Hi, we need our first lifting aids on real users this year, and I expect we'll build about ten a year. It's a passive exoskeleton for the left arm, so no motor does the helping. The users are order pickers who lift parts off low shelves all shift. It should take 2.5 kg off the hand between knee and waist height. People differ, so we must be able to turn the help down to about half on site, with hand tools. They still have to do their job in it: stoop by 25°, raise a nearly straight arm 100° forward and move it 40° out to the side. Waists run from 90 to 105 cm. Keep it under 4 kg, and no taller than 70 cm when it's put away, because it lives in a locker.

These first units also have to teach us something. We want the shoulder and elbow angles and the movement at the shoulder, sent by radio through an eight-hour shift, on batteries that any site keeps in a drawer. It's used indoors and dry, over work clothes, at 5 to 35 °C, but it may lie in a van at 50 °C.

A small prototype workshop with a sewing corner will build them. There will be no moulds or dies, and one person does all the assembly. We'll be changing things after every visit, so they should be able to take it apart and swap a piece without starting again.

---

**What the hand needs**

Taking 2.5 kg off the hand means 25 N upward at the grip. In the hardest lift the upper arm is about 30° forward and the forearm level, so the hand is some 0.55 m ahead of the shoulder. The cords push with 38 N there, so that enough is left at every setting of the grip, and the frame feels 38 × 0.55 = 21 N m. I also allow for 25 N sideways at the hand.

**Where the help is stored**

The energy has to come from the wearer, who straightens the arm on the way down. A gas spring storing 25 J over 80 mm would push with more than 310 N, and it would still push when the arm is folded away. Elastic cord goes slack there, so I take two sheathed 8 mm rubber cords.

Between the folded arm and the lever's upright stop, the cord's end moves about 190 mm further from the foot of the spring head. A cord run straight up from there would be some 160 mm long and would have to more than double. I therefore lead each cord round two rollers. That makes room for 303 mm of cord, which stretches by 62%.

**From cord to hand**

Cords at the elbow would put the heavy spring head on the moving arm: 0.7 kg at 380 mm is 2.6 N m on a level arm. The cords stay at the shoulder instead. They pull a 117 mm lever, and its 88 mm crank pushes a rod down to a 70 mm tail behind the elbow.

In a lift with a square elbow each cord is near its rated 90 N at 40% stretch:
- Lever: 2 × 90 N × 96 mm = 17.3 N m.
- Rod: 17.3 N m / 85 mm = 203 N.
- Elbow: 203 N × 66 mm = 13.4 N m.
- Hand: 13.4 N m / 330 mm = 41 N, of which about 38 N is left after the forearm's own weight.

The rod is in compression, with up to 300 N. A 5 mm round aluminium rod of 378 mm buckles at 150 N. A 10 mm square bar of 7075 holds 4.1 kN and leaves room for its bushes.

Three holes for the lever's tip bolt set the force, and one cord can be taken off. The rollers sit on hangers that clamp anywhere in a 21° slot, which sets where in the lift the help is strongest.

**Standing on the hips, beside the left shoulder**

The weight goes to a padded hip belt. A post up the spine would sit 234 mm from the arm's plane, and 38 N there is 8.9 N m of side moment. A post 120 mm left of the spine halves that to 4.3 N m. It is 20 mm slotted aluminium profile, so pieces can be screwed on at any height. A light 12 mm bar on the right holds up the other side of the harness.

Both stand on 24 mm balls in split sockets that rock ±30° for stooping. Disc springs under the pinch screws make up for creep in the plastic.

**Following a shoulder that wanders**

One vertical hinge would let the spring head follow only an arc. Two hinges, 70 mm apart with ±45° each, cover an area. The 21 N m twists the link between them. Each knuckle has two bronze bushes 13.6 mm apart, which see 1.5 kN, or 32 MPa on 6 × 8 mm.

A fore-and-aft pivot then lets the arm swing out by 45°. It turns between two needle thrust bearings, preloaded with 3 kN by the lock nut. With less than 21 N m / 7.3 mm = 2.9 kN they would gape under load. That is too close, as a nut's torque sets its pull only to about a quarter: the torque must go up by a third, and the added drag be worked out.

**Shoulder, elbow and hand**

A single bearing in the arm's bar could not hold the arm against a sideways push. An outer strut therefore carries a second one, a ball bearing 45 mm further out on the 8 mm axle. 25 N × 0.735 m / 45 mm is 0.41 kN on each. The rod's reaction can add 0.26 kN on the inner one. Those 0.67 kN are more than the static rating of the same ball bearing, about 0.6 kN, so the bar turns in a PTFE-lined bronze bush on a steel sleeve, with 7 MPa on 10 × 10 mm. Its drag in a lift, 0.2 × 0.26 kN × 5 mm, costs about half a newton at the hand. A hard side push on the straight arm is to be tested. At the elbow two bearings stand 18 mm apart and see 0.5 kN from the same push.

The grip slides by 50 mm on two parallel tubes, so it cannot twist and it suits different forearms.

**Ten a year without moulds**

Bars are sawn, and plates are laser-cut and drilled. The knuckles, the link's leaves and the truss are milled from bar. The shaped pieces are filament-printed in PETG, which stays stiff at 50 °C where PLA is close to softening. Bearing seats are bored after printing, because a printed hole is not round enough. Screws that come out often run in brass inserts. The shoulder axle, the lever's tip bolt and the hip balls' screws clamp on steel sleeves, so no plastic relaxes under them. Belt and harness are cut cloth and webbing, sewn, with ladder locks for fit.

**Sensors and their cable**

A magnetic angle sensor sits on the shoulder axis and another on the elbow axis. An inertial module rides on the outer cord carrier. Controller, radio and four AA cells are on the back of the post. One braided loom runs from the elbow over the head to the post. It is tied to the forearm, the upper arm, the head, the hinge link and the post. Its arch over the head is the slack for the shoulder's back swing. The other sensors' leads join it under a tie, so a pull never reaches them.

**Assembly and service**

Post, belt and harness come first, then the hinge chain. The arm is stacked on its axle from the inside outward and hung on the side pivot as one unit. The cords go on with the arm folded and pinned, because they are slack there. They are changed in the same position. The link's plates are reamed through its leaves, so those pieces stay together as a set.

**Check against the brief**

- **2.5 kg of help:** 38 N with a square elbow, and I estimate 32 to 45 N from knee to waist. With the grip slid right out, 370 mm from the elbow instead of 330 mm, the help drops by a tenth. Cords of 70 N at 40% stretch would give 24 N at the weakest point and 21.6 N with the grip out, which is 3 N short. It takes 70 N × 24.5 / 21.6 = 79 N, and a seventh more for the damper's drag and the error in my estimate, hence 90 N. The weakest point then has (24 + 3) × 90 / 70 - 3 = 32 N, or 28 N with the grip out. That leaves 3 N for the drag of the damper named below, but isn't shown to be enough: rubber pulls less as it shortens, and less again with use. The cords' pull on the way back must be measured, and stronger ones fitted if it falls short; to be tested with the damper.
- **Help turned down:** estimated at 38, 33 or 29 N by the bolt's hole, and 16 to 12 N with one cord off. To be tested.
- **Stoop of 25°:** met, 30°.
- **Nearly straight arm 100° forward:** met, 120°.
- **40° to the side:** met, 45°.
- **Waists of 90 to 105 cm:** met, 82 to 119 cm.
- **Under 4 kg:** I budgeted 3.1 kg, and a rough sum of the pieces comes nearer to 3.5 kg. Met on paper without the damper named below, which has 0.5 kg left; to be weighed with it.
- **70 cm in the locker:** met, about 58 cm. With the arm hanging straight it would be over 80 cm, so the elbow folds to 154° and is pinned.
- **Eight hours of data:** 0.55 W at 6 V is 92 mA, or 0.73 Ah of the cells' 2.5 Ah. The charge is enough, the voltage is not: cells at 1.3 V each give 5.2 V, and diode and regulator take more than the 0.2 V to spare. The board needs a converter that steps both up and down, as fresh cells give over 6 V, then a test over a shift. The radio reaches about 10 m; where its receiver goes is still to be settled.
- **5 to 35 °C in use, 50 °C in a van:** met by the PETG, which softens at about 80 °C. The sockets' grip and the cords' pull after a hot van are to be tested.
- **No moulds or dies:** met.
- **Assembly by one person:** nothing weighs more than the whole 3.5 kg, but hanging the arm single-handed is to be tried.
- **Swapping single pieces:** met for screwed pieces. The link is replaced as a set, and glued, pressed or sewn pieces are replaced with their neighbours.

Known weak spots:
- **Snap-back:** the model has no damper or catch. A grip let go with the arm straight snaps shut with up to 2 × (½ × 90 N × 0.12 m + 104 N × 0.07 m) = 25 J, more than buffers and cheeks can take. The hand must stay in its loop until the arm is folded and pinned. This hazard is open: before anyone wears a unit, the lever needs a damper that brakes any return faster than a lift, sized for the cords' full pull of 118 N each. The lever's hubs run 1 mm from the hangers, so room for it must still be found, and what it costs in weight and help is to be tested.
- **Linked joints:** shoulder and elbow limit each other. With a square elbow the arm rises to 91°, or 76° with the hangers set fully to the rear, and a straight arm goes back only 15°.
- **Stiff slide:** the grip takes 12 to 18 N to move under load. Bushes further apart would ease it, and are still to be drawn.
- **One back length:** the post does not adjust, so only the straps do. Other backs need a post and stay cut to suit; the buyer must tell us which lengths.
- **Cord life:** not known at 62% stretch. A cycle test must set when cords are changed, before release.

design.py (build123d, millimetres) builds the pieces and their assembly, and ends with product, the parts list, where each made piece names the folder of its shop programs. Its other words: bodies: what moves as one, the first standing still; joins: how the copies of a body hold; joints: a tree, each at 0 in the pose drawn; holds_by: the pair that keeps a setting, or hand, or load; loose: taken away before the rest moves; stops: copies that meet at the end of a range; loops: pins that close a linkage; springs: their two ends; cables: drawn only; order: each copy with the way it comes from, and how far; show: about six seconds of the product at work; stands: false if it is held, hung or bolted down; mounted: what a wall, door or bench holds; bends: pressed aside as the other moves; yearly: how many are made in a year; spec: the ratings, loads, sizes and flows of such a product; tools: tool points with their payload; tolerances: datums, sizes and fits that matter, by piece. Part 1 of 5:

FILE: design.py
"""Passive arm exoskeleton for lifting, left arm, folded and parked. The wearer faces -x."""

import math
from functools import cache

from build123d import *


def polar(radius, angle, centre=(0, 0)):
    return (centre[0] + radius * math.cos(math.radians(angle)), centre[1] + radius * math.sin(math.radians(angle)))


def heading(a, b):
    return math.degrees(math.atan2(b[1] - a[1], b[0] - a[0]))


def sin(angle):
    return math.sin(math.radians(angle))


def cos(angle):
    return math.cos(math.radians(angle))


def tan(angle):
    return math.tan(math.radians(angle))


# Holes for screws, and for heat-set inserts by thread: (diameter, length)
CLEAR = {2.5: 2.9, 3: 3.4, 4: 4.5, 5: 5.5, 6: 6.6}
INSERT = {2.5: (3.5, 4), 3: (4, 4), 4: (5, 6)}
DOWEL_D, DOWEL_L = 3, 10  # these locate printed pieces, in holes that are drilled to size
LEAD_IN = 0.4
PRESS, PIN_PRESS = 0.03, 0.02  # interference of a bush, and of a steel pin, in a reamed seat
SOCKET_HEAD = {2.5: (4.5, 2.5, 2), 3: (5.5, 3, 2.5), 4: (7, 4, 3), 5: (8.5, 5, 4), 6: (10, 6, 5)}  # diameter, height, key
WASHER = {4: (4.3, 9, 0.8), 5: (5.3, 10, 1), 6: (6.4, 12, 1.6)}  # bore, outside, thickness
LARGE_WASHER = {4: (4.3, 12, 1), 5: (5.3, 15, 1.2), 8: (8.4, 20, 2)}
BEVEL, EDGE_BREAK = 1.5, 0.3  # on the edges of printed pieces, and of milled ones

# Belt. Each hip pad is an arc; its outline is given in side view, from the arc's centre
BELT_R, PAD_T, STIFFENER_T, CLOTH_T, TAPE_T = 200, 8, 1.5, 1.5, 1
PAD_OUTLINE = [(-102, 120, 14), (0, 128, 300), (122, 128, 14), (124, 30, 40), (104, 0, 24), (26, 0, 240), (-102, 48, 20)]
PAD_BORDER, BINDING_T, BINDING_ROLL, BINDING_EDGE_R = 7, 0.8, 2, 3  # the binding is folded round the edge of cover and pad, and sewn through both
BOUND_R = BELT_R + BINDING_T
STIFFENER_INSET = PAD_BORDER + 1  # the stiffener ends inside the binding's seam, so the rim is soft
TAPES = {"rear": [(-17, 120), (-5, 120), (37, 11), (25, 12)], "front": [(-98, 112), (-88, 113), (-68, 42), (-77, 46)]}
TAPE_BACKING = 3.5  # the webbing that a tape is sewn on shows at both sides
FLAP = [(47, 40, 1), (98, 40, 1), (98, 8, 6), (47, 8, 1)]  # covers the seam under a socket
WAIST_W, WAIST_Z, WAIST_FROM, WAIST_ARC, WAIST_BEND_R = 38, 82, 2, 33, 16
BACK_STRAP_W, BACK_STRAP_Z, BACK_STRAP_FROM, BACK_STRAP_ARC = 50, 78, 30, 8
PATCH_W, PATCH_Z, PATCH_FROM, PATCH_ARC = 24, 107, 7, 11
SLIT_AT, SLIT_L, SLIT_W = 5.5, 18, 2.5  # in the cover, ahead of the patch
STRAP_W, BUCKLE_BAR_D = 25, 3
WAIST_BUCKLE_L, CHEST_BUCKLE_L = 56, 40  # from bar to bar
LOCK_L, LOOP_LAP = 16, 14  # a ladder lock from bar to bar; a strap's end, sewn back round its first bar
# The belt is drawn pulled in to 820 mm, with the long tails tucked inside the pads. They let it out to 1140, the back strap to 1190
WAIST_TAIL, TUCK_R, TUCK_TO, BACK_TAIL = 16, 20, 10, 80
# Lumbar pad, yoke and shoulder pads are bound panels: a cover on a padded core, with a tape folded round both and a facing between its edges
BOUND_T, HEM_R = PAD_T + 3 * TAPE_T, 3.5
BACK_PAD = [(0, 72, 20), (47, 51, 12), (47, -51, 12), (0, -63, 30)]  # half its outline, from the back strap's middle
BACK_FLAP, BACK_FLAP_BEND = [(14, 40), (41, 48)], (2.5, 50)  # place and half height of both edges; the strap and its tail run under it

# Hip sockets
POST_Y, BALL_Z, BALL_D, BALL_H = 120, 80, 24, 20
# The ball is glued on a steel sleeve, between the sleeve's flange and a washer; its screw clamps only steel
BALL_SLEEVE_D, BALL_FLANGE, BALL_FOOT = 9, (13, 1.4), -9
BALL_SEAT = SOCKET_HEAD[6][1] - BALL_H / 2
BALL_SLEEVE_L = BALL_H / 2 - BALL_SEAT - WASHER[6][2]
SOCKET_AT, SOCKET_BACK, SOCKET_DROP = 18, 24, 39
SOCKET_SECTIONS = [(24, 16, 9), (21, 14, 8), (15, 8, 5)]  # half width, front and facet: at the top, at the chin and at the bottom
SOCKET_CHIN = -32
SOCKET_SCREWS, SOCKET_BOSS = (-4, -31), (8, CLOTH_T + STIFFENER_T + 0.1)  # the belt's screws seat on bosses, not on the cloth
# The halves meet at a heel; two screws beside the ball pinch it with 400 N through disc springs, which make up for creep
PINCH_SCREWS, PINCH_SEAT, PINCH_SPRING, SOCKET_GAP, SOCKET_HEEL = [(-16.5, -2), (16.5, -2)], 12, (4.2, 8, 1.8), 0.5, 5
ROCK = 30  # room for a stooping back
PAD_CENTRE = polar(BELT_R + SOCKET_BACK, 90 + SOCKET_AT, (0, -POST_Y))

# Post: 20 x 20 profile with 6 mm slots; and the stay on the right
POST, SLOT_W, SLOT_LIP, SLOT_INSIDE, SLOT_FLOOR, POST_CORE = 20, 6.2, 1.8, 11, 3.9, 4.2
JAM_NUT = 5.2
POST_Z = BALL_Z + BALL_H / 2 + JAM_NUT
SOCKET_TOP = (POST_Z - BALL_Z) * cos(ROCK) - POST / 2 * sin(ROCK)
SOCKET_RAMP = 4  # the post's foot lands flat on a ramp at either end of the rock
CHAIN_Z, KNUCKLE_H = 539, 19.8
POST_L = CHAIN_Z - KNUCKLE_H / 2 - POST_Z
STAY_D, STAY_L, FOOT_THREAD = 12, 430, 18
# The stay is a bar in a padded sleeve, between a printed foot and head. Sections are (z, front, rear, inner, outer, corner), from the bar's axis
STAY_FOOT = [(98, -8, 8, -8, 8, 6), (114, -9, 9, -9, 10, 6), (124, -22.5, 13, -10, 20, 6), (149, -22.5, 13, -10, 24, 6), (172, -22.5, 13, -17, 24, 8), (215, -10, 13, -17, 24, 11)]
STAY_HEAD = [(460, -10, 13, -10, 17, 11), (474, -10, 13, -10, 17, 3), (533, -10, 13, -10, 17, 3)]
STAY_SCREW, STAY_WINDOW, STAY_WINDOW_W = 166, (179, 203), 6
STAY_SLEEVE_T, STAY_SPIGOT, STAY_SEAM = 2, 15, 0.2  # the sleeve is glued on a spigot at each end
POST_PLATE_T, POST_PLATE_L, POST_PLATE_SCREWS = 3, 125, (-49, -103)  # heights from the chain's middle
POST_PLATE_HEAD, POST_PLATE_SPARE = (12.5, -20, 5), (3, -76)  # half width, foot and corners of the rear plate's head; a spare hole
POST_HEAD_SCREWS, POST_HEAD_THREAD, POST_HEAD_BOLT = [(-5, 5), (-5, -5)], (8.5, 10), (9.5, 11)  # depths of thread and hole
HEAD_PAD, HEAD_PAD_T, HEAD_WRAP_LEG = (-12, 10, -43), 4, 27  # front, rear and foot of the pad on the side plate; the wrap runs over it and the post's top
ANCHOR_Z, ANCHOR_H, ANCHOR_WALL, ANCHOR_NOSE = 146, 40, 5, 22.5
ANCHOR_BAR, ANCHOR_WING = (-21, 13), (3, 20)  # the strap's bar (x, z) and its wing stand high, to pass over the belt

# Harness; y runs outward from the spine, and both sides hang alike
# A strap's route is a list of straight lengths and (radius, angle) turns to the left; a third number skews a turn's axis
NARROW_W = 20
SHOULDER_Z, SHOULDER_ROUTE = 514, [6, (30, 90), 28, (62, 45), (62, 78), 96]
SHOULDER_EDGES = [(46, 98), (46, 98), (52, 100), (52, 100), (52, 100), (38, 92), (73, 106)]  # inner and outer, where the route's moves meet
SHOULDER_BAND = (13, 13, 17)  # start, width and slant, in degrees of the front bow
FACING_FROM, PULL_AT, CHEST_AT, PAD_LOOP_AT = (34, 2), (32, 72), 57, 74  # along the pad's last straight; the facing's at its inner and outer edge
CHEST_BOW, PAD_LOOP_L = (10, 50), 48
PULL_SKEW, PULL_LAP, PULL_L = 27, 31, 132  # the loop that stands up from the left pad
LIFTER_AT, LIFTER_LOCK, LIFTER_ARC, LIFTER_TAIL_ARC = (84, 498), 8, 40, 22  # from the yoke, forward over the shoulder
YOKE_T, YOKE_SCREWS = 4, (481, 495)
YOKE_SPACER = (4.3, 7, YOKE_T + 2 * TAPE_T)  # the screws clamp through these, not through the cloth
YOKE_NECK = [(0, 484, 50), (SHOULDER_EDGES[0][0], 497, 16)]
YOKE_HEM = [(SHOULDER_EDGES[0][1], 508, 5), (133, 508, 9), (133, 468, 9), (110, 468, 20), (56, 426, 40), (0, 415, 120)]
YOKE_CROSS = [(0, 471, 40), (34, 478, 40), (74, 508, 1), (40, 508, 0), (40, 520, 0), (100, 520, 0), (100, 502, 0), (46, 464, 2), (100, 443, 0), (80, 422, 0), (0, 446, 30)]
YOKE_TAB_AT, YOKE_TAB_L, YOKE_SLOPE = (5.5, 451), 16, 32
YOKE_RUN, YOKE_RISE, YOKE_TAIL = 30, (8, 28), (19, 45, 75)  # the tail runs so far, turns over at a skew, and hangs
HANG_W, HANG_Z, HANG_L, HANG_SKEW = 12, 430, 30, 35
BRACE_AT, BRACE_SLOPE, BRACE_LAP, BRACE_BEND, BRACE_TO = (64, 449), -85, 26, (20, 10), 175
# A cross strap runs from the yoke's strap round the post and under the arm to the shoulder pad
CROSS_AT, CROSS_R, CROSS_LOCK, CROSS_TAIL, CROSS_BOW, CROSS_END = 114, 4, 14, 55, (32, 90), 52
# A lower strap's tail falls forward and inward, and ends inside the front of the waist strap; it hangs free of the belt as the post rocks
LOWER_TAIL = [14, (30, -75, -22), 210, (30, 26, 12), 60]

# Electronics on the back of the post
RAIL_T, BOARD_T, BOARD_CORNER = 5, 1.6, 1.5
LOGGER_Z, LOGGER_SIZE, LOGGER_HOLES, LOGGER_STAND = 322, (40, 66), (32, 58), 4
RADIO_Z, RADIO_SIZE = 386, (16, 37)
BOARD_RAIL, BOARD_RAIL_SCREWS = (285, 422), (322, 414)
BATTERY_RAIL, BATTERY_RAIL_SCREWS = (196, 283), (204, 277)
BATTERY_Z, CELL, CELL_CAP, CELL_PITCH = 243, (14.5, 50.5), (5.4, 1.2), (15.4, 16.5)  # four AA cells to IEC LR6, in two layers
HOLDER, HOLDER_BAY, HOLDER_WINDOW, HOLDER_DROP = (33, 58, 31), 14.8, (15, 10), 4  # its side walls stop short of the cells' backs
CRADLE_T, CRADLE_H, CRADLE_WALL, CRADLE_FINGERS, TIE_GROOVE = 7, 18, 4, (9, 24), (4.6, 1.4)
TIE_W, TIE_T, BATTERY_TIES, POST_TIES = 3.6, 1, (-16, 16), (371, 402)

# Hinge chain, in plan. Headings run from the post outward
INNER_PIN, LINK_L, LINK_HEADING, SWING = (-34, -5), 70, 245, 45
KNUCKLE_T, OUTER_NECK_HEADING = 12, 235
NECK_TURN = 3  # the post head's neck is cranked, to pass the leaf as it swings back
MILLED_R = 4.5  # inside corners of the knuckles
HINGE_PIN_D, HINGE_BUSH = 6, (6, 8, 12, 8)  # bush: bore, outside, flange, length
FLANGE_T = 0.9
LEAF_H, LEAF_T, LEAF_GAP, LEAF_END, LEAF_PLAY = 22, 20, 1.5, 33, (0.4, 3)  # play: round the knuckle's nose, and in degrees past the swing
LINK_PLATE_T, LINK_PLATE_END_R, LINK_PLATE_STRAIGHT = 3, 8.5, 23
LEAF_BOLTS, BRACKET_AT, BRACKET_SCREWS, BRACKET_THREAD = (6, 25), 15.5, (-5, 5), (7.6, 8.8)
LINK_SCREW, LINK_THREAD = 25, (6, 7)  # place; depths of thread and hole
LINK_DOWEL, LINK_DOWEL_D = (18, -4), 6  # a dowel in each leaf carries the arm's moment from plate to plate
LEAF_DOWEL, LEAF_DOWEL_L = (LEAF_BOLTS[0], 4), 10  # two short ones, above and below the inner bolt, keep the leaf from turning on it
SPLICE = (60, 20, 4)  # on the front of both leaves; their slotted screws go into it
# A hardened dowel in each knuckle's neck meets the ears of the link's top plate
SWING_STOP_R, SWING_STOP_D, SWING_STOP_L = 11, 4, 16
INNER_STOP = polar(-SWING_STOP_R, LINK_HEADING, INNER_PIN)
BRACKET_T, BRACKET_W, BRACKET_FOOT, BRACKET_TOP, BRACKET_R, BRACKET_FLANGE = 1.5, 11, 10, 35, 2, 15
JOGGLE, JOGGLE_L = 20, 8  # the brackets step in over the link's top plate
ROOF_L, ROOF_W, ROOF_AT, ROOF_SCREW_Y = 80, 22, (19, 4), 0
LOOM_ON_LINK = (-6.5, 30.4)  # a tie round the roof draws the loom up against both brackets
ARCH_W, ARCH_TOP, ARCH_R, ARCH_FLANGE = 10, 32, 7, 10

# Shoulder head: x to the rear, y up, z outward, from the middle of the shoulder axle
OUTER_PIN = (-13, 46)  # x, and inward
OUTER_STOP = polar(SWING_STOP_R, OUTER_NECK_HEADING, OUTER_PIN)
ROLL_Y, SIDE_SWING = 42, 45
TRUSS_X, TRUSS_T, TRUSS_HALF, TRUSS_SLOT, TRUSS_SLOT_TOP, TRUSS_TOP, TRUSS_BOTTOM = -23, 10, 24, 7, 26, 54, -58
TRUSS_REAR = TRUSS_X + TRUSS_T
TRUSS_GATE, TRUSS_GATE_TOP = 10.8, -28  # the slot widens for the lever plate
LEDGE_Y, LEDGE_T, RUBBER_T = 19, 5, 8  # the bumper is hooked round a ledge at the slot's top
WINDOW_TOP, WINDOW_PITCH, WINDOW_COUNT, WINDOW_R, TRUSS_WEB = 21, 11, 6, 1.6, 2
SADDLE, SADDLE_BASE, SADDLE_Z, SADDLE_THREAD = (10, 8, 5.5), 2, 6, (7, 8.5)  # on the truss's top: it grips the loom and both sensors' leads
LUG_T, LUG_Z, UPPER_LUG_Y, LOWER_LUG_Y = 6, 19.5, 41, -51
# The side swing carries the arm's moment on two needle thrust bearings, AXK 0821 between AS 0821 washers. The roll screw's shoulder
# ends 1 mm short on purpose, so that its lock nut preloads them: 3.8 N m gives 3 kN and 0.23 N m of drag
THRUST_RACE, THRUST_CAGE, THRUST_SEAT, THRUST_SINK = (8.05, 21, 1), (8.1, 21, 2), 21.4, 2
THRUST_T, ROLL_PLATE_T = 2 * THRUST_RACE[2] + THRUST_CAGE[2], 8
ROLL_PLATE_X = TRUSS_X + THRUST_SINK - THRUST_T
ROLL_BUSH, ROLL_SHOULDER = (8, 10, ROLL_PLATE_T), 25
ROLL_STOP_R, ROLL_STOP_AT, ROLL_STOP_D = 15.5, -55, 6  # the notch that limits the side swing lies clear of the neck
KNUCKLE_BASE, KNUCKLE_SCREWS_IN = (-14.5, 25.5), 30.5
ROLL_OUTLINE = [(36, 10, 2), (36, -10, 2), (15, -10, 4), (6.5, -17), (-8.5, -15.2, 5), (-12, -8, 10), (-12, 11, 11), (8, 11, 20), (14, 10, 20)]
HEAD_TIE, HEAD_TIE_D, HEAD_TIE_THREAD = (-9.8, 31), 6, 8  # between the side plates
BAR, AXLE_D = 10, 8
SHOULDER_BEARING, ELBOW_BEARING = (8, 16, 5, 10.6), (5, 16, 5, 8.5)  # 688 and 625: bore, outside, width, inner ring
SHOULDER_SEAT, ELBOW_SEAT = (bearing[1] - 0.01 for bearing in (SHOULDER_BEARING, ELBOW_BEARING))  # bored N7
AXLE_SPACER, BEARING_SHOULDER_D, HUB_R = 3.5, 13.5, 12
BAR_BUSH = (10, 12, BAR)  # in the arm's bar, on a steel sleeve: a hard side push puts 0.67 kN on it, too much for a 688
GAP = 6  # from the arm's middle plane to lever plate, hubs and cheeks
HUB_T = 7.5
HANGER_Z = 1.5 * SHOULDER_BEARING[2] + 2 * AXLE_SPACER
CORD_Z = HANGER_Z + BAR / 2
SIDE_Z, SIDE_T = HANGER_Z + BAR + 2, 6
SIDE_OUT = SIDE_Z + SIDE_T
SIDE_IN, SIDE_THICK_TO = SIDE_Z - 1.5, -90  # the side plates are thicker above the cord's anchor, and ribbed at the waist
SIDE_RIB, SIDE_RIB_Z = [(-13, -50), (-11, -56), (-11, -76), (-18, -83), (-40, -83), (-40, -59), (-13, -59)], 19.5
SLEEVE_D, AXLE_SLEEVE_L = 10.5, SIDE_OUT - HANGER_Z - BAR + 0.2  # the axle turns in the side plates on steel sleeves, so its screws clamp no plastic
SLEEVE_HOLE = SLEEVE_D + 0.1  # drilled to size, in the side plates and in the sensor's mount
SECTOR_R, SECTOR_HALF, SECTOR_FROM, SECTOR_TO = 130, 8, -93, -72
CORD_ANCHOR = (-33, -100)
SIDE_REAR = [(-13.5, 47, 2), (-6, 47, 3), (-2, 43, 3), (5, 47, 4), (12, 39, 8), (16.5, -13, 20), (7.5, -34, 30), (-2, -72, 60), (-5, -92, 30), (2, -113, 12)]
SIDE_FRONT = [(-24, -135, 6), (-42, -101, 8), (-29, -83, 20), (-19, -54, 40), (-13.5, -22, 40)]
SIDE_WINDOWS = [[(-26, -93, 2), (-13, -86, 2), (-17, -109, 2), (-22, -118, 2), (-27, -107, 2)], [(-9, -104, 1.5), (-13, -120, 1.5), (2, -120, 1.5)], [(-8, -14, 1.5), (-6, -39, 1.5), (4, -17, 1.5)]]

# Hangers and cord carriers: x down the hanger, y to the rear. The sector screws clamp the hangers anywhere in their slots,
# which sets where in the lift the help is strongest
HANGER_HEADING, HANGER_L, HANGER_EYE_R, SLIDER_SCREW = -87, 202, 8.5, 104
AXLE_FLAT, SET_SCREW_L = (0.5, 6), 5  # depth and length: a set screw on a flat keys each hanger to the axle, so both turn as one and share one stop
HANGER_NOTCH = [(40, -5), (45, -3.3), (57, -3.3), (62, -5)]  # clears the lower lug at the slot's front end
CARRIER_BOLTS = (165, 193)
SLIDER_OUTLINE = [(95, -7, 1), (141, -9, 2), (141, 8, 2), (121, 13, 10), (102, 12, 5), (94, 8, 3), (62, 8, 2), (62, 2, 2), (95, 2, 1)]
CARRIER_Z, CARRIER_T, CARRIER_HALF = HANGER_Z, 13.5, 14
ROLLERS, ROLLER_D, ROLLER_GROOVE_D, ROLLER_W, SLEEVE = [(216, -14), (232, 22)], 21, 16, 9.6, (3.1, 5, BAR)
CARRIER_FORK, CARRIER_EYE_R = 203, 6.5
CARRIER_BODY = [(200, -14, 3), (158, -14, 3), (150, -9, 2), (150, 7, 2), (160, 14, 3), (198, 14, 10)]
CARRIER_WINDOW = [(212, -7, 1.5), (208, 10, 2.5), (229, 19, 1.5)]
CARRIER_STEP = [(196, -9, 1), (196, 10, 1), (204, 12, 1), (206, -9, 1)]
GUARD_T, GUARD_SCREW = 5, 179  # screwed to the hanger, so that the rollers are borne on both sides
GUARD_BOW = [(196, 12, 8), (174, 6, 3), (174, -6, 3), (194, -9, 4), (194, -22, 8), (183, -33, 12), (140, -33, 0), (112, -34, 3), (112, -43, 3), (145, -50, 40), (175, -51, 40), (197, -46, 10), (223, -21, 8)]
# A finger of the guard stands outside the cord at each roller, 6.8 from its rim, and keeps the slack cord in the groove
KEEPER_HEADINGS, KEEPER_R, KEEPER_T, KEEPER_W = (-78, 17), 17.3, 3.5, 8
GUARD_SLOTS = [((134, -41), (151, -42)), ((162, -42), (183, -41)), ((194, -37), (205, -26))]
IMU_AT, IMU_SIZE, IMU_HOLES = (178, -8), (21, 16), [(-7.5, 5.5), (7.5, 5.5)]
IMU_SLOT, HANGER_TIE = ((191, -8), (191, -1), 2), 144
IMU_MOUNT, IMU_MOUNT_T, IMU_MOUNT_SCREW = [(154, -9), (160, -17), (191, -17), (195, -13), (195, 8), (190, 13), (161, 13), (154, 5)], 4, (178, 8.5)

# Elastic cords, in the head's frame, slack as they hang when the arm is parked. Each is 303 long between its ferrules and pulls
# 118 N at most, at 62% stretch; together they put up to 18 N m on the lever and 300 N in the rod. They lift the hand with about 38 N
# from knee to waist height, where a lift is hardest; the help fades to nothing above the chest, so the arm folds and parks without force
CORD_D, THIMBLE_D, THIMBLE_RIM, THIMBLE_W, THIMBLE_SLEEVE = 8, 13, 18, 9.8, (5.2, 7, BAR)
EYE_WRAP, EYE_NECK_R, FERRULE_L, FERRULE_WALL, CORD_TAIL, REAR_EYE_HEADING, FRONT_EYE_HEADING = 49, 7.5, 16, 0.8, 8, -103, -76
STRAND_THROUGH, BIGHT_THROUGH, CORD_LEAVES = [(75, -180), (60, -225)], [(-24, -166), (-19.5, -200), (-15, -219.7), (-4, -236), (16, -244)], -70
SHEAVES = {  # rim, root of the groove, its radius, width, bore
    "roller": (ROLLER_D, ROLLER_GROOVE_D, CORD_D / 2 + 0.5, ROLLER_W, SLEEVE[1] + 0.1),
    "thimble": (THIMBLE_RIM, THIMBLE_D, CORD_D / 2 + 0.1, THIMBLE_W, THIMBLE_SLEEVE[1] + 0.1),
}

# Four-bar linkage: upper arm, tail, rod and crank
UPPER_L, TAIL_L, ROD_L, CRANK_L, TIP_L = 380, 70, 378, 88, 117
SHOULDER_NOW, SHOULDER_MIN, SHOULDER_MAX = 22, -40, 120  # forward of plumb
# The lever follows both joints and has rubber stops of its own: so many degrees behind the inner hanger, and upright.
# They end the shoulder's swing at -15 with a straight arm, and at 91 with a square elbow
LEVER_LOW, LEVER_HIGH = 15, 90
FLEXION_NOW, FLEXION_MIN = 154, 14
TAIL_AT, CRANK_AT = 159, -37  # from the forearm, and from the lever's tip
UPPER_HEADING = -90 - SHOULDER_NOW
FORE_HEADING = UPPER_HEADING - FLEXION_NOW
ELBOW_AT = polar(UPPER_L, UPPER_HEADING)


def linkage(shoulder=0, elbow=0):
    """The tail's pin and the lever's heading, with both joints so far from parked."""
    pin = polar(TAIL_L, FORE_HEADING + TAIL_AT - shoulder - elbow, polar(UPPER_L, UPPER_HEADING - shoulder))
    diagonal = math.hypot(*pin)
    crank = heading((0, 0), pin) + math.degrees(math.acos((diagonal**2 + CRANK_L**2 - ROD_L**2) / (2 * diagonal * CRANK_L)))
    return pin, (crank - CRANK_AT + 180) % 360 - 180


TAIL_PIN, LEVER_HEADING = linkage()
CRANK_PIN = polar(CRANK_L, LEVER_HEADING + CRANK_AT)

# Cord lever: x toward its tip
LEVER_T, LEVER_BOLTS, BRIDGE_FROM, TIP_R, LEVER_EDGE = 4, [(36, -4), (62, -4)], 29, 10, 5
CRANK = polar(CRANK_L, CRANK_AT)
LEVER_BOLT_HOLE = 4.1  # close, so that the hubs cannot shift on the plate
LEVER_WINDOW = [(37, -12, 2), (65, -39, 3), (76, -38, 3), (92, -20, 3), (87, -11, 3)]
LEVER_SPARE_HOLES = [(38, -21), (53, -36)]
HUB_ARMS = {1: [(24, LEVER_EDGE, 20), (79, LEVER_EDGE, 2), (79, -4, 2), (72, -12, 2)], -1: [(24, LEVER_EDGE, 20), (69, LEVER_EDGE, 2), (69, -11, 3), (30, -13.5, 40)]}
HUB_SINK, BRIDGE_SCALLOP = 2.7, [(31, LEVER_EDGE), (36, 1), (49, 1), (54, LEVER_EDGE)]  # room for the hangers and for the roll nut
# The crank's stud is seated on a flange that is let into the plate; two flats hold it there while its nut is turned
CRANK_FLANGE, CRANK_FLATS, CRANK_THREAD_L, CRANK_RELIEF = (11, 1.5), 9, 6.1, (3.8, 1.3)
CRANK_HOLE, CRANK_POCKET = 5.1, (CRANK_FLANGE[0] + 0.1, CRANK_FLATS + 0.1, 2.2)
LEVER_ROOT = [(22, -15, 10), (24, LEVER_EDGE, 20), (101, LEVER_EDGE, 10)]
LEVER_HEEL = (108, -19, 10)
TIP_PAD = [(101, 4, 2), (92, -10, 2), (96, -19, 2), (111, -19, 2)]
# The tip bolt's hole sets the force: 38, 33 or 29 N at the hand with a square elbow, and 16 to 12 N with one cord taken off
TIP_HOLES = [(TIP_L, 0), (108, -5), (101, -13)]
TIP_SLEEVE = (5.2, 12)  # steel sleeves inside spacer and pad carry the tip bolt's 3 kN to the plate, and hold it square
LOW_BUFFER_AT, LOW_BUFFER_L, LOW_BUFFER_FACE = 107, 26, polar(TIP_L, LEVER_LOW)[1] - TIP_R - RUBBER_T  # on the inner slider, under all three holes
LEVER_BUFFER, ROLL_NUT_ROOM = (17, 7.5), 16.4  # the upper buffers are scalloped for a 10 mm socket on the roll nut

# Upper arm, strut and rod: x toward the elbow, y to the rear
HEEL_FACE, HEEL_TOP, ELBOW_EYE_R = 10, 27, 7  # the heel lands flat on the bumper as the arm is drawn back
# The main bar's tongue lands under the forearm bar as the elbow straightens; (x, y) as the forearm then lies
TONGUE = [(26.5, 9.5, 1), (26.5, 5, 0.5), (22.5, 5), (21.5, -1, 4), (3, -8)]
BUFFER_SPAN = (-20, 23)  # the fold buffer fills the gap between the folded elbow and the rod
PARK_AT, PARK_D, PARK_DEPTH, PARK_RING = (ROD_L - 40, 0), 4, 5.5, (3.5, 1.5)  # the pin locks the rod to both cheeks
STOW_HOLE, LANYARD_HOLE, LANYARD_D = (-44, 22.5), (-24, 21), 1.2  # on the forearm: the pin is tied on, and stowed clear of the rod
STRIP_T, STRIP_L, LONG_STRIP_L, MAIN_STRIP_AT, ROD_STRIP_AT = 4.5, 183, 270, 62, 48
ROD_END, ROD_BUSH = 7, (5, 7, 11, 5)
STRUT_Z, STRUT_FROM, STRUT_TO = 45, 16, 255
EYE_R, EYE_T, EYE_NECK, EYE_BOLT = 17, 15, 38, 29
EYE_SEAT_DEPTH = (EYE_T + SHOULDER_BEARING[2]) / 2
ARM_SCREWS, ARM_DOWELS, ARM_END, ARM_T, ARM_RAMP = (55, 77), (49, 88), 93, 5, (24, 46)
SLEEVE_HALF, SLEEVE_BOLTS, SLEEVE_SINK = 9, (210, 241), 1.8
WEB_SCREWS, FINGER_SCREWS, FINGER_FROM, FINGER_T = (277, 322), (315, 327), 304, 4.5
WEB_DOWELS, FINGER_DOWELS, DOWEL_IN = (269, 333), (308, 334), 3  # so far into the magnet arm and the finger
DOWEL_HOLE, WEB_DOWEL_HOLE = DOWEL_IN + 0.2, DOWEL_L / 2 + 0.5
DOWEL_SLOT = 0.6  # in magnet arm and finger the first dowel stands in a slot, so their distance is free
SLEEVE_OUTLINE = [(182, 38.5), (182, 51.5), (190, 53), (258, 53), (266, 49), (266, 37), (190, 37)]  # (x, z), as is the web
WEB_OUTLINE = [(248, 38, 0), (266, 48, 0), (304, 23.5, 0), (338, 23.5, 0), (338, 5, 0), (264, 5, 0), (256, 13, 3), (256, 32, 3)]
SLEEVE_NOTCH = [(245, -6, 0.5), (256, -6, 0.5), (256, 2, 0.5)]
WEB_WINDOWS = [[(262, 16, 1.5), (283, 17, 1.5), (263, 37, 1.5)], [(286, 10, 1.5), (311, 10, 1.5), (295, 24, 1.5)]]
MAGNET = (6, 2.5)
ANGLE_BOARD, ANGLE_HOLES, SENSOR_GAP = (32, 18), [(11, -4.5), (11, 4.5)], 3.9  # gap: from the board to the magnet
MOUNT_Z, MOUNT_T = STRUT_Z + EYE_T / 2 + 0.5, 7
MOUNT_LEG, MOUNT_LEG_D, MOUNT_SINK = 22.5, 9, 3  # a leg above the axle clocks the sensor's mount on the side plate
AXLE_START, AXLE_END = -HANGER_Z - BAR - AXLE_SLEEVE_L, STRUT_Z + SHOULDER_BEARING[2] / 2 + AXLE_SLEEVE_L
AXLE_FROM, AXLE_TO, AXLE_THREAD = AXLE_START + 0.5, AXLE_END - 0.5, 10
ARM_Z = MOUNT_Z + MOUNT_T + BOARD_T + SENSOR_GAP
EYE_TIE, STRUT_TIES, FINGER_TIES, LOOM_D, LEAD_D = 39, (97, 168), (339, 347), 6, 2.5
BRACKET_TIE, BRACKET_TIE_DEPTH = 14, 13.7  # so far down the web's slope, and through its window
LOOM_ON_EYE = -(EYE_T + LOOM_D) / 2 - 0.1

# Forearm: x toward the hand, y to its underside
CHEEK_OUT = GAP + HUB_T
SEAT_T = 4.5
FINGER_Z = CHEEK_OUT + SEAT_T + BOARD_T + SENSOR_GAP
ELBOW_SPACER, CHEEK_SINK = 1.5, 2.5
CHEEK_SEAT_DEPTH = BAR / 2 + ELBOW_SPACER + ELBOW_BEARING[2] - GAP
TAIL = polar(TAIL_L, TAIL_AT)
CHEEK_OUTLINE = [(-30, 26, 60), (14, 20, 20), (32, 10.5, 25), (50, 8.5, 60), (99, 8.5, 3), (99, -7.5, 3), (40, -7.5, 40), (15, -13, 10), (-15, -12, 12), (-33, -2, 40)]
CHEEK_SLOTS = [((0, 15), (-18, 15.5), 6), ((-31, 12), (-37, 16), 4)]
ELBOW_TIE_X, ELBOW_TIE_Y, ELBOW_TIE_GROOVE, LOOM_FROM = (-35.4, -20), 13.4, 1.5, -27  # the tie that holds the loom goes through both slots
FORE_FROM, FORE_TO, FLANGE_FROM, CHEEK_BOLTS, WRIST_BOLTS = 23, 270, 30, (29, 91), (229, 249)

# Wrist frame and hand slide. Sections are (y, z)
WRIST_FROM, WRIST_TO, RIB_W = 206, 270, 14
WRIST_CLAMP = [(-8, -5), (11, -5), (11, 12), (-4, 12), (-8, 8)]
WRIST_RIB = [(-3, 11), (27, 24), (35, 24), (57, 4), (57, -6), (40, -2), (40, 6), (30, 13), (7, 3)]
WRIST_BLOCK = [(53, 3), (58, -2), (58, -12), (47, -37), (24, -37), (24, -30), (30, -18), (30, -2), (35, 3)]
BLOCK_SEAT, BEAM_EDGE, BLOCK_SCREWS, BLOCK_SCREW_T = 50, -24, [(x, -17) for x in (214, 244, 262)], 3  # the slide block is screwed to the frame's beam from below
TUBE_D, TUBE_WALL, TUBE_Y, GUIDE_Z, GRIP_Z, SLIDE_BUSH = 10, 1, 39, -8, -26, (10, 12, 10)
# The hard-anodised grip runs in two PTFE-lined bushes: under 38 N at the hand, the slide takes 12 to 18 N to move
DRAG_WEB = (4, 0.45, 0.13)  # width, thickness and preload of the drag bush's three webs: 3 N each, for 2 N of drag
SLIDE_SEAT = SLIDE_BUSH[1] + 0.2  # the bushes are glued in with both tubes in place, which aligns them
COLLAR = (TUBE_D + 0.1, 15, 3)  # stops the slide short of the grip's bend
SLIDE_OUT, SLIDE_IN = 40, 10
HAND_TIE_AT = WRIST_TO + SLIDE_IN + COLLAR[2]
CAP_L, CAP_T, CAP_DEPTH, CAP_WAIST = 22, 16, 12, 10
HAND_CORD_D, CORD_STOP_L = CORD_D - 0.1, 8  # the hand cord runs through both tubes; a stop is crimped on each end, in a pocket of the cap
CAP_TOP = WRIST_FROM - SLIDE_OUT
TUBE_FROM = CAP_TOP - CAP_DEPTH
GUIDE_L, GRIP_STRAIGHT, GRIP_R, GRIP_BEND, GRIP_L = 80, 129, 25, 47, 84
HAND_CORD_THROUGH, HAND_CORD_R = [(314, 26, -2)], 6
# The yellow pad is soft cloth, folded round the cord and sewn along a flange. Its edges are given where the moves of its route meet
TIP_AT, TIP_HEADING, TIP_DIP, TIP_ROLL, TIP_LONG = (351, -13, 6), -59, 12, 40, 31
TIP_T, TIP_FLANGE, TIP_NECK_R = 4, 6, 6
TIP_EDGES = [(11, 29), (5, 36), (1, 34), (0, 22)]

# Frames of the links, as parked
FLIP = Rot(180, 0, 0)
POST_AT = Pos(0, -POST_Y, 0)
INNER_AT = (INNER_PIN[0], INNER_PIN[1] - POST_Y)
OUTER_AT = polar(LINK_L, LINK_HEADING, INNER_AT)
LINK = Pos(*polar(LINK_L / 2, LINK_HEADING, INNER_AT), CHAIN_Z) * Rot(0, 0, LINK_HEADING)
HEAD = Pos(OUTER_AT[0] - OUTER_PIN[0], OUTER_AT[1] - OUTER_PIN[1], CHAIN_Z - ROLL_Y) * Rot(90, 0, 0)
KNUCKLE = Pos(HEAD.position.X, HEAD.position.Y, CHAIN_Z)
HANGER = HEAD * Rot(0, 0, HANGER_HEADING)
LEVER = HEAD * Rot(0, 0, LEVER_HEADING)
UPPER = HEAD * Rot(0, 0, UPPER_HEADING)
ROD = HEAD * Pos(*CRANK_PIN) * Rot(0, 0, heading(CRANK_PIN, TAIL_PIN))
FORE = HEAD * Pos(*ELBOW_AT) * Rot(0, 0, FORE_HEADING)
TO_X, FROM_X, TO_Y, FROM_Y = Rot(0, 90, 0), Rot(0, -90, 0), Rot(-90, 0, 0), Rot(90, 0, 0)  # turn +z to +x, -x, +y, -y
SIDES = (1, -1)  # outer and inner on the arm, left and right on the wearer


# ---------------------------------------------------------------- sketches and features


def profile(corners, plane=Plane.XY):
    """A polygon on a plane; a corner's third number rounds it."""
    area = sum(a[0] * b[1] - a[1] * b[0] for a, b in zip(corners, [*corners[1:], corners[0]]))
    corners = corners if area > 0 else corners[::-1]
    turns = []
    for before, corner, after in zip([corners[-1], *corners], corners, [*corners[1:], corners[0]]):
        way_in, way_out = heading(before, corner), heading(corner, after)
        angle = (way_out - way_in + 180) % 360 - 180
        radius = corner[2] if len(corner) > 2 else 0
        back = radius * abs(math.tan(math.radians(angle / 2)))
        middle = polar(math.copysign(radius / cos(angle / 2) - radius, angle), way_in + angle / 2 + 90, corner)
        turns.append((polar(-back, way_in, corner), middle, polar(back, way_out, corner)))
    with BuildSketch() as sketch:
        with BuildLine():
            for (start, middle, end), (next_start, _, _) in zip(turns, [*turns[1:], turns[0]]):
                if math.dist(start, end) > 1e-4:
                    ThreePointArc(start, middle, end)
                if math.dist(end, next_start) > 1e-4:
                    Line(end, next_start)
        make_face()
    return plane * sketch.sketch


def round_end(before, centre, radius, after):
    """The rounded corners that lead an outline from before, round a circle, to after."""
    turn = math.copysign(1, (centre[0] - before[0]) * (after[1] - centre[1]) - (centre[1] - before[1]) * (after[0] - centre[0]))
    a = heading(centre, before) + turn * math.degrees(math.acos(radius / math.dist(centre, before[:2])))
    b = heading(centre, after) - turn * math.degrees(math.acos(radius / math.dist(centre, after[:2])))
    step = turn * ((b - a) * turn % 360) / 4
    return [(*polar(radius / cos(step), a + k * step, centre), radius) for k in (1, 3)]


def slot(a, b, width, plane=Plane.XY):
    with BuildSketch() as sketch:
        with Locations(Pos((a[0] + b[0]) / 2, (a[1] + b[1]) / 2)):
            SlotCenterToCenter(math.dist(a, b), width, rotation=heading(a, b))
    return plane * sketch.sketch


def arc_slot(radius, start, end, width, plane=Plane.XY):
    with BuildSketch() as sketch:
        with BuildLine(mode=Mode.PRIVATE) as middle:
            CenterArc((0, 0), radius, start, end - start)
        SlotArc(middle.edges()[0], width)
    return plane * sketch.sketch


def level(z):
    return Plane.XY.offset(z)


def facing_x(x):
    """Sketch (y, z), extrude along +x."""
    return Plane.YZ.offset(x)


def facing_y(y):
    """Sketch (x, z), extrude along -y."""
    return Plane.XZ.offset(-y)


def bore(diameter, places, plane=Plane.XY, depth=None, lead_in=0):
    """Holes square to a plane: through all, or to a depth below it (above, if negative)."""
    for place in places:
        mouth = plane.location * Pos(*place) * (FLIP if depth and depth < 0 else Pos())
        with Locations(mouth):
            if depth is None:
                Cylinder(diameter / 2, 1000, mode=Mode.SUBTRACT)
            else:
                Cylinder(diameter / 2, abs(depth), align=(Align.CENTER, Align.CENTER, Align.MAX), mode=Mode.SUBTRACT)
            if lead_in:
                Cone(diameter / 2, diameter / 2 + lead_in, lead_in, align=(Align.CENTER, Align.CENTER, Align.MAX), mode=Mode.SUBTRACT)


def block(xs, ys, zs, mode=Mode.ADD):
    with Locations((sum(xs) / 2, sum(ys) / 2, sum(zs) / 2)):
        Box(abs(xs[1] - xs[0]), abs(ys[1] - ys[0]), abs(zs[1] - zs[0]), mode=mode)


def boss(diameter, place, zs):
    with Locations((*place, sum(zs) / 2)):
        Cylinder(diameter / 2, abs(zs[1] - zs[0]))


def top_edges(part, axis=Axis.Z, end=-1):
    return part.faces().filter_by(axis).sort_by(axis)[end].edges()


def slab(sketch, length, bevel=BEVEL, axis=Axis.Z, ends=(-1,)):
    """An extrusion with bevelled end faces: the far one (-1), the near one (0), or both."""
    with BuildPart() as part:
        extrude(sketch, length, dir=axis.direction)
        for end in ends:
            chamfer(top_edges(part, axis, end), bevel)
    return part.part


def turned(outline):
    """A piece of revolution about z, from (radius, z) corners."""
    with BuildPart() as part:
        revolve(profile(outline, Plane.XZ), Axis.Z)
    return part.part


def ring_outline(inside, outside, length, edge=0.2):
    return [(inside / 2, 0), (outside / 2 - edge, 0), (outside / 2, edge), (outside / 2, length - edge), (outside / 2 - edge, length), (inside / 2, length)]


def mirrored(shape, about=Plane.XY):
    with BuildPart() as part:
        add(mirror(shape, about, mode=Mode.PRIVATE))
    return part.part


def walk(route):
    """Where a strap's route ends, and its heading there."""
    at, way = (0, 0), 0
    for move in route:
        if isinstance(move, tuple):
            radius, angle = move
            left = math.copysign(90, angle)
            at = polar(radius, way + angle - left, polar(radius, way + left, at))
            way += angle
        else:
            at = polar(move, way, at)
    return at, way


def skew_of(move):
    return move[2] if isinstance(move, tuple) and len(move) > 2 else 0


def part_of(move, share):
    return (move[0], share * move[1], skew_of(move)) if isinstance(move, tuple) else share * move


def back(route):
    """The same route, from its end."""
    return [(move[0], -move[1], -skew_of(move)) if isinstance(move, tuple) else move for move in route[::-1]]


def along(route):
    """The frame at a route's end: x along the strap, y to its left, z across it."""
    frame = Pos()
    for move in route:
        if isinstance(move, tuple):
            left, skew = math.copysign(move[0], move[1]), skew_of(move)
            frame *= Rot(0, skew, 0) * Pos(0, left, left * math.radians(move[1]) * tan(skew)) * Rot(0, 0, move[1]) * Pos(0, -left) * Rot(0, -skew, 0)
        else:
            frame *= Pos(move, 0)
    return frame


def rectangle(xs, ys, corner=0):
    return [(x, y, corner) for x, y in ((xs[0], ys[0]), (xs[1], ys[0]), (xs[1], ys[1]), (xs[0], ys[1]))]


def run_of(move, corners):
    """A (y, z) section, carried through one move without skew."""
    with BuildPart() as part:
        if isinstance(move, tuple):
            left = math.copysign(1, move[1])
            revolve(profile(corners, Plane.YZ), Axis((0, left * move[0], 0), (0, 0, left)), abs(move[1]))
        else:
            extrude(profile(corners, Plane.YZ), move)
    return part.part


def band(route, width, thickness, mitres=(0, 0)):
    """A strap that follows its route from the origin; mitres skew its two ends."""
    skews = [mitres[0], *map(skew_of, route), mitres[1]]
    with BuildPart() as part:
        for k, move in enumerate(route):
            start, skew = along(route[:k]), skew_of(move)
            section = rectangle((-thickness / 2, thickness / 2), (-width / 2 / cos(skew), width / 2 / cos(skew)))
            if skew:
                loft([profile(section, Plane(start * along([part_of(move, n / 12)]) * Rot(0, skew, 0) * Plane.YZ.location)) for n in range(13)])
            elif isinstance(move, tuple):
                add(start * run_of(move, section))
            else:
                near, far = (width / 2 * tan(skews[n]) for n in (k, k + 2))
                outline = [(-near, -width / 2), (move - far, -width / 2), (move + far, width / 2), (near, width / 2)]
                extrude(profile(outline, Plane(start * Pos(0, thickness / 2) * Plane.XZ.location)), thickness)
    return part.part


def edges_at(edges, k, share):
    """Both edges of a shaped strap, part of the way through its move k; they ease from one pair of edges to the next."""
    return [a + (b - a) * share**2 * (3 - 2 * share) for a, b in zip(edges[k], edges[k + 1])]


def shaped_band(route, edges, section):
    """A strap of changing width; section gives the (y, z) corners of its section from its two edges."""
    with BuildPart() as part:
        for k, move in enumerate(route):
            if edges[k] == edges[k + 1]:
                add(along(route[:k]) * run_of(move, section(*edges[k])))
            else:
                loft([profile(section(*edges_at(edges, k, n / 10)), Plane(along([*route[:k], part_of(move, n / 10)]) * Plane.YZ.location)) for n in range(11)])
    return part.part


def both_halves(half):
    return profile(half + [(-y, z, r) for y, z, r in half[-2:0:-1]])


def inset(outline, border):
    with BuildSketch() as sketch:
        add(outline)
        offset(amount=-border)
    return sketch.sketch


def hem(outline):
    """Binding tape, as sewn round a flat panel; z = 0 is its face on the cover's side."""
    with BuildPart() as part:
        extrude(outline, BOUND_T)
        fillet([*top_edges(part), *top_edges(part, end=0)], HEM_R)
        extrude(inset(outline, PAD_BORDER), BOUND_T, mode=Mode.SUBTRACT)
        extrude(level(TAPE_T) * inset(outline, BINDING_ROLL), PAD_T + TAPE_T, mode=Mode.SUBTRACT)
    return part.part

# ---------------------------------------------------------------- belt and harness


def pad_outline(inset=0):
    with BuildSketch() as sketch:
        add(profile(PAD_OUTLINE))
        if inset:
            offset(amount=-inset)
    return Plane.XZ * sketch.sketch


def tape_outline(name, wider=0):
    return profile([(x + way * wider, z) for (x, z), way in zip(TAPES[name], (-1, 1, 1, -1))], Plane.XZ)


BELT_LAYERS = {  # side view, outer radius, thickness, hole at the socket's screws
    "hip pad": (lambda: pad_outline(BINDING_ROLL), BELT_R - CLOTH_T - STIFFENER_T, PAD_T, LARGE_WASHER[4][1] + 2),
    "belt stiffener": (lambda: pad_outline(STIFFENER_INSET), BELT_R - CLOTH_T, STIFFENER_T, SOCKET_BOSS[0] + 0.2),
    "belt cover": (lambda: pad_outline(BINDING_ROLL), BELT_R, CLOTH_T, SOCKET_BOSS[0] + 0.2),
    "flap": (lambda: profile(FLAP, Plane.XZ), BELT_R + CLOTH_T, CLOTH_T, 0),
    "rear backing": (lambda: tape_outline("rear", TAPE_BACKING), BELT_R + CLOTH_T + TAPE_T, TAPE_T, 0),
    "front backing": (lambda: tape_outline("front", TAPE_BACKING), BELT_R + CLOTH_T + TAPE_T, TAPE_T, 0),
    "rear tape": (lambda: tape_outline("rear"), BELT_R + CLOTH_T + 2 * TAPE_T, TAPE_T, 0),
    "front tape": (lambda: tape_outline("front"), BELT_R + CLOTH_T + 2 * TAPE_T, TAPE_T, 0),
}


def drum_face(view, radius=BOUND_R):
    """A side view, laid on the left hip."""
    with BuildPart() as drum:
        Cylinder(radius, 400, rotation=(0, 0, 90))
        extrude(view, 2 * radius, dir=(0, -1, 0), mode=Mode.INTERSECT)
    return drum.faces().filter_by(GeomType.CYLINDER).sort_by(Axis.Y)[0]


@cache
def layer_face(name):
    """The face that a layer's edge stands square to; the layers inside the binding share the binding's radius."""
    view, radius = BELT_LAYERS[name][:2]
    return drum_face(view(), max(radius, BOUND_R))


def belt_shell(name, radius, thickness):
    """A layer's outline, from an outer radius inward."""
    with BuildPart() as part:
        add(Solid.thicken(layer_face(name), radius - thickness - max(radius, BOUND_R)))
        if radius < BOUND_R:
            Cylinder(radius, 400, rotation=(0, 0, 90), mode=Mode.INTERSECT)
    return part.part


@cache
def make_belt_layer(name, side=1):
    if side < 0:
        return mirrored(make_belt_layer(name), Plane.XZ)
    radius, thickness, hole = BELT_LAYERS[name][1:]
    with BuildPart() as part:
        add(belt_shell(name, radius, thickness))
        if hole:
            bore(hole, [(0, BALL_Z + z) for z in SOCKET_SCREWS], Plane(Rot(0, 0, SOCKET_AT) * Plane.XZ.location))
        if name == "belt cover":
            extrude(Rot(0, 0, SLIT_AT) * slot((0, PATCH_Z - SLIT_L / 2), (0, PATCH_Z + SLIT_L / 2), SLIT_W, Plane.XZ), 2 * radius, both=True, mode=Mode.SUBTRACT)
    return part.part


@cache
def binding(side=1):
    """Bias tape, as sewn round a hip pad. Where a strap is sewn over it, its outer leg is left out"""
    if side < 0:
        return mirrored(binding(), Plane.XZ)
    layers = CLOTH_T + STIFFENER_T + PAD_T
    with BuildPart() as part:
        add(Solid.thicken(drum_face(pad_outline()), -layers - 2 * BINDING_T))
        fillet([edge for face in part.faces().sort_by(SortBy.AREA)[-2:] for edge in face.edges()], BINDING_EDGE_R)
        add(Solid.thicken(drum_face(pad_outline(PAD_BORDER), BOUND_R + 1), -2 * layers), mode=Mode.SUBTRACT)
        add(belt_shell("belt cover", BELT_R, layers), mode=Mode.SUBTRACT)
        for z, width, toward in ((WAIST_Z, WAIST_W, -90), (BACK_STRAP_Z, BACK_STRAP_W, 90)):
            strap = [(BELT_R - 0.1, z - width / 2), (BOUND_R + 1, z - width / 2), (BOUND_R + 1, z + width / 2), (BELT_R - 0.1, z + width / 2)]
            revolve(Rot(0, 0, min(toward, 0) - 90) * profile(strap, Plane.XZ), Axis.Z, 90, mode=Mode.SUBTRACT)
    return part.part


ON_BELT, LEAD = BELT_R + CLOTH_T / 2, 2
ROUND_BAR = (BUCKLE_BAR_D + CLOTH_T) / 2


def on_pad(side, angle, z, way):
    """Where a strap starts on a hip pad, heading to the front (way -1) or the rear (way 1)."""
    x, y = polar(ON_BELT, angle - 90, PAD_CENTRE)
    tangent = polar(way, angle)
    return Plane((x, side * y, z), x_dir=(tangent[0], side * tangent[1], 0), z_dir=(0, 0, side * way)).location * Pos(-LEAD, 0)


def on_back(x, y, z, slope):
    """Where a strap starts on the left of the back, heading outward and so many degrees up."""
    return Plane((x, -y, z), x_dir=(0, -cos(slope), sin(slope)), z_dir=(0, -sin(slope), -cos(slope))).location


def either(frame, side):
    """A frame on the left, or its mirror image on the right with z reversed."""
    plane, image = Plane(frame), lambda v: Vector(v.X, side * v.Y, v.Z)
    return Plane(image(plane.origin), x_dir=image(plane.x_dir), z_dir=image(plane.z_dir) * side).location


def reach(start, route, axis, target, then=()):
    """The straight length after a route that brings it, with the moves that follow, to a world coordinate."""
    near, far = (tuple((start * along([*route, length, *then])).position)[axis] for length in (0, 1))
    return (target - near) / (far - near)


def step_to(start, route, turn, x):
    """A route with the two opposite turns that bring it to another depth on the back."""
    level_out = (turn[0], -turn[1])
    return [*route, turn, reach(start, [*route, turn], 0, x, [level_out]), level_out]


def lock_at(start, route):
    """The ladder lock that a strap's end is sewn round."""
    return start * along(route) * Pos(LOCK_L / 2, -ROUND_BAR)


def through(lock, *tail):
    """Where a strap starts whose tail, given by its moves, is pulled through a ladder lock."""
    return lock * Pos(LOCK_L / 2, -ROUND_BAR) * Rot(0, 0, 180) * along(tail).inverse()


def waist_lock(side):
    return lock_at(on_pad(side, WAIST_FROM, WAIST_Z, -1), WAIST_ROUTE)


def past(lock, leg):
    """Where a strap leaves a ladder lock: its taut leg (1) or its tail (-1)."""
    return lock * Pos(LOCK_L / 2, leg * ROUND_BAR)


def tuck(start, route):
    """The moves that lead a tail on from the waist buckle and along the inside of the hip pad."""
    radius, (x, y, _) = BELT_R - 1.5 * CLOTH_T - STIFFENER_T - PAD_T - BINDING_T - 0.1, (start * along(route)).position
    angle = math.degrees(math.asin((PAD_CENTRE[0] - x - TUCK_R) / (radius - TUCK_R)))
    return [y - PAD_CENTRE[1] + (radius - TUCK_R) * cos(angle), (TUCK_R, angle - 90), (radius, -angle - TUCK_TO)]


HAIRPIN = (ROUND_BAR, -180)
WAIST_ROUTE = [LEAD, (ON_BELT, WAIST_ARC), 8]
FRONT_START = through(waist_lock(1), WAIST_TAIL)
FRONT_ROUTE = [WAIST_TAIL, HAIRPIN, 8, (WAIST_BEND_R, 90 - WAIST_ARC + WAIST_FROM)]
FRONT_ROUTE += [reach(FRONT_START, FRONT_ROUTE, 1, -WAIST_BUCKLE_L / 2)]
FRONT_TAIL = [(ROUND_BAR, 180), *tuck(FRONT_START, [*FRONT_ROUTE, (ROUND_BAR, 180)])]
BACK_HALF = [LEAD, (ON_BELT, BACK_STRAP_ARC), 8, (WAIST_BEND_R, 90 - BACK_STRAP_FROM - BACK_STRAP_ARC)]
BACK_START, BACK_LOOP = on_pad(1, BACK_STRAP_FROM, BACK_STRAP_Z, 1), [*BACK_HALF, LOOP_LAP]
BACK_LOCK, BACK_RUN = lock_at(BACK_START, BACK_LOOP), reach(BACK_START, BACK_HALF, 1, 0)
BACK_ROUTE = [BACK_TAIL, HAIRPIN, 2 * BACK_RUN - LOOP_LAP - LOCK_L, *BACK_HALF[::-1]]
FLAP_HALF = [BACK_STRAP_W / 2 + 1, BACK_FLAP_BEND]
FLAP_RISE = 2 * ROUND_BAR + CLOTH_T
FLAP_HALF += [reach(Pos(), FLAP_HALF, 1, FLAP_RISE, back([BACK_FLAP_BEND])), *back([BACK_FLAP_BEND])]
FLAP_HALF += [reach(Pos(), FLAP_HALF, 0, BACK_FLAP[1][1])]
FLAP_ROUTE = [*FLAP_HALF[:0:-1], 2 * FLAP_HALF[0], *FLAP_HALF[1:]]

# Frames and routes of the harness's left side. Straps lie on the facings and bindings, ON_TOP from the middle of the core
COVER_OFF = (PAD_T + TAPE_T) / 2
ON_TOP, ON_YOKE = PAD_T / 2 + 2 * TAPE_T + CLOTH_T / 2, (CLOTH_T - POST) / 2
SHOULDER_START = on_back(ON_YOKE - ON_TOP, 0, SHOULDER_Z, 90)
CHEST, LOWER_STRAP_Y = SHOULDER_START * along(SHOULDER_ROUTE[:-1]), sum(SHOULDER_EDGES[-1]) / 2
CHEST_START = CHEST * Plane((CHEST_AT, -ON_TOP, LOWER_STRAP_Y), x_dir=(0, 0, -1), z_dir=(-1, 0, 0)).location
CHEST_ROUTE = [30, CHEST_BOW, 20, (CHEST_BOW[0], -CHEST_BOW[1])]
CHEST_ROUTE += [reach(CHEST_START, CHEST_ROUTE, 1, -CHEST_BUCKLE_L / 2)]
CHEST_TAIL = [(ROUND_BAR, 180), CHEST_ROUTE[-1], (CHEST_BOW[0] + 2 * ROUND_BAR, CHEST_BOW[1]), 20, (CHEST_BOW[0] - 2 * ROUND_BAR, -CHEST_BOW[1]), 18]
PULL_START = CHEST * Pos(PULL_AT[0], -ON_TOP, PULL_AT[1]) * Rot(0, -90 - PULL_SKEW, 0)
PULL_ROUTE = [PULL_LAP, (3, 90, PULL_SKEW), PULL_L, (ROUND_BAR, -181), PULL_L - NARROW_W / 2]

REAR_BOW, CREST, FRONT_BOW = SHOULDER_ROUTE[1][0] + ON_TOP, SHOULDER_ROUTE[2], SHOULDER_ROUTE[3][0] + ON_TOP
LIFTER_START = on_back(ON_YOKE, *LIFTER_AT, 90)
LIFTER_LOOP = [SHOULDER_Z + SHOULDER_ROUTE[0] - LIFTER_AT[1], (REAR_BOW, 90), LIFTER_LOCK]
LIFTER_ADJUSTER, LIFTER_FREE = lock_at(LIFTER_START, LIFTER_LOOP), CREST - LIFTER_LOCK - LOCK_L
LIFTER_TAIL = back([LIFTER_FREE, (FRONT_BOW + 2 * ROUND_BAR, LIFTER_TAIL_ARC), LEAD])

PAD_LOOP_START = CHEST * Pos(PAD_LOOP_AT, -ON_TOP, LOWER_STRAP_Y)
LOWER_ADJUSTER, LOWER_TURN = lock_at(PAD_LOOP_START, [PAD_LOOP_L]), (60, 180 - walk(SHOULDER_ROUTE)[1])
LOWER_RUN = [reach(past(LOWER_ADJUSTER, 1), [], 0, ANCHOR_BAR[0] + ROUND_BAR, [LOWER_TURN]), LOWER_TURN]
LOWER_RUN += [reach(past(LOWER_ADJUSTER, 1), LOWER_RUN, 2, ANCHOR_Z + ANCHOR_BAR[1])]
LOWER_FALL = back(LOWER_TAIL)

YOKE_TAB_START, ON_PLATE = on_back(ON_YOKE, *YOKE_TAB_AT, YOKE_SLOPE), POST / 2 + POST_PLATE_T + CLOTH_T / 2
YOKE_ADJUSTER = lock_at(YOKE_TAB_START, [YOKE_TAB_L])
YOKE_STRAP = step_to(past(YOKE_ADJUSTER, 1), [YOKE_RUN], (YOKE_RISE[0], -YOKE_RISE[1]), ON_PLATE)
YOKE_FALL = back([YOKE_TAIL[0], (*HAIRPIN, YOKE_TAIL[1]), YOKE_TAIL[2]])
HANG_R = (BOUND_T + CLOTH_T) / 2
HANG_START = on_back(ON_YOKE, HANG_L * sin(HANG_SKEW) + HANG_R * math.pi / 2 * tan(HANG_SKEW), HANG_Z, -90 - HANG_SKEW)
BRACE_START = on_back(ON_YOKE, *BRACE_AT, BRACE_SLOPE)
BRACE_ROUTE = step_to(BRACE_START, [BRACE_LAP], BRACE_BEND, ANCHOR_BAR[0] + ROUND_BAR + CLOTH_T)
BRACE_ROUTE += [reach(BRACE_START, BRACE_ROUTE, 2, BRACE_TO)]

# The cross strap runs square to the shoulder pad's last straight. Its loop laps the yoke strap, and each is cut along the other's upper edge
CROSS_SLOPE, CROSS_Z = LOWER_TURN[1], YOKE_TAB_AT[1] + (CROSS_AT - YOKE_TAB_AT[0]) * tan(YOKE_SLOPE)
CROSS_MITRE = 90 - YOKE_SLOPE + CROSS_SLOPE
CROSS_LAP = NARROW_W / 2 / cos(CROSS_MITRE)
YOKE_STRAP += [reach(past(YOKE_ADJUSTER, 1), YOKE_STRAP, 1, -CROSS_AT) + CROSS_LAP]
CROSS_START, CROSS_TURN = on_back(ON_PLATE + CLOTH_T, CROSS_AT, CROSS_Z, CROSS_SLOPE) * Pos(-CROSS_LAP, 0), (CROSS_R, 90, -CROSS_SLOPE)
ON_HEAD_PAD = POST_Y + POST / 2 + POST_PLATE_T + HEAD_PAD_T + CLOTH_T / 2
CROSS_LOOP = [reach(CROSS_START, [], 1, -ON_HEAD_PAD, [CROSS_TURN]), CROSS_TURN, CROSS_LOCK]
CROSS_ADJUSTER = lock_at(CROSS_START, CROSS_LOOP)
CROSS_ROUTE = [CROSS_TAIL, HAIRPIN, reach(CHEST.inverse() * past(CROSS_ADJUSTER, 1), [], 1, ON_TOP - TAPE_T, [CROSS_BOW]), CROSS_BOW, CROSS_END]
WRAP_START = Plane((0, -ON_HEAD_PAD, CHAIN_Z + KNUCKLE_H / 2 - HEAD_WRAP_LEG), x_dir=(0, 0, 1), z_dir=(-1, 0, 0)).location
WRAP_OVER = ON_HEAD_PAD - POST_Y + (POST + CLOTH_T) / 2 - 2 * ROUND_BAR
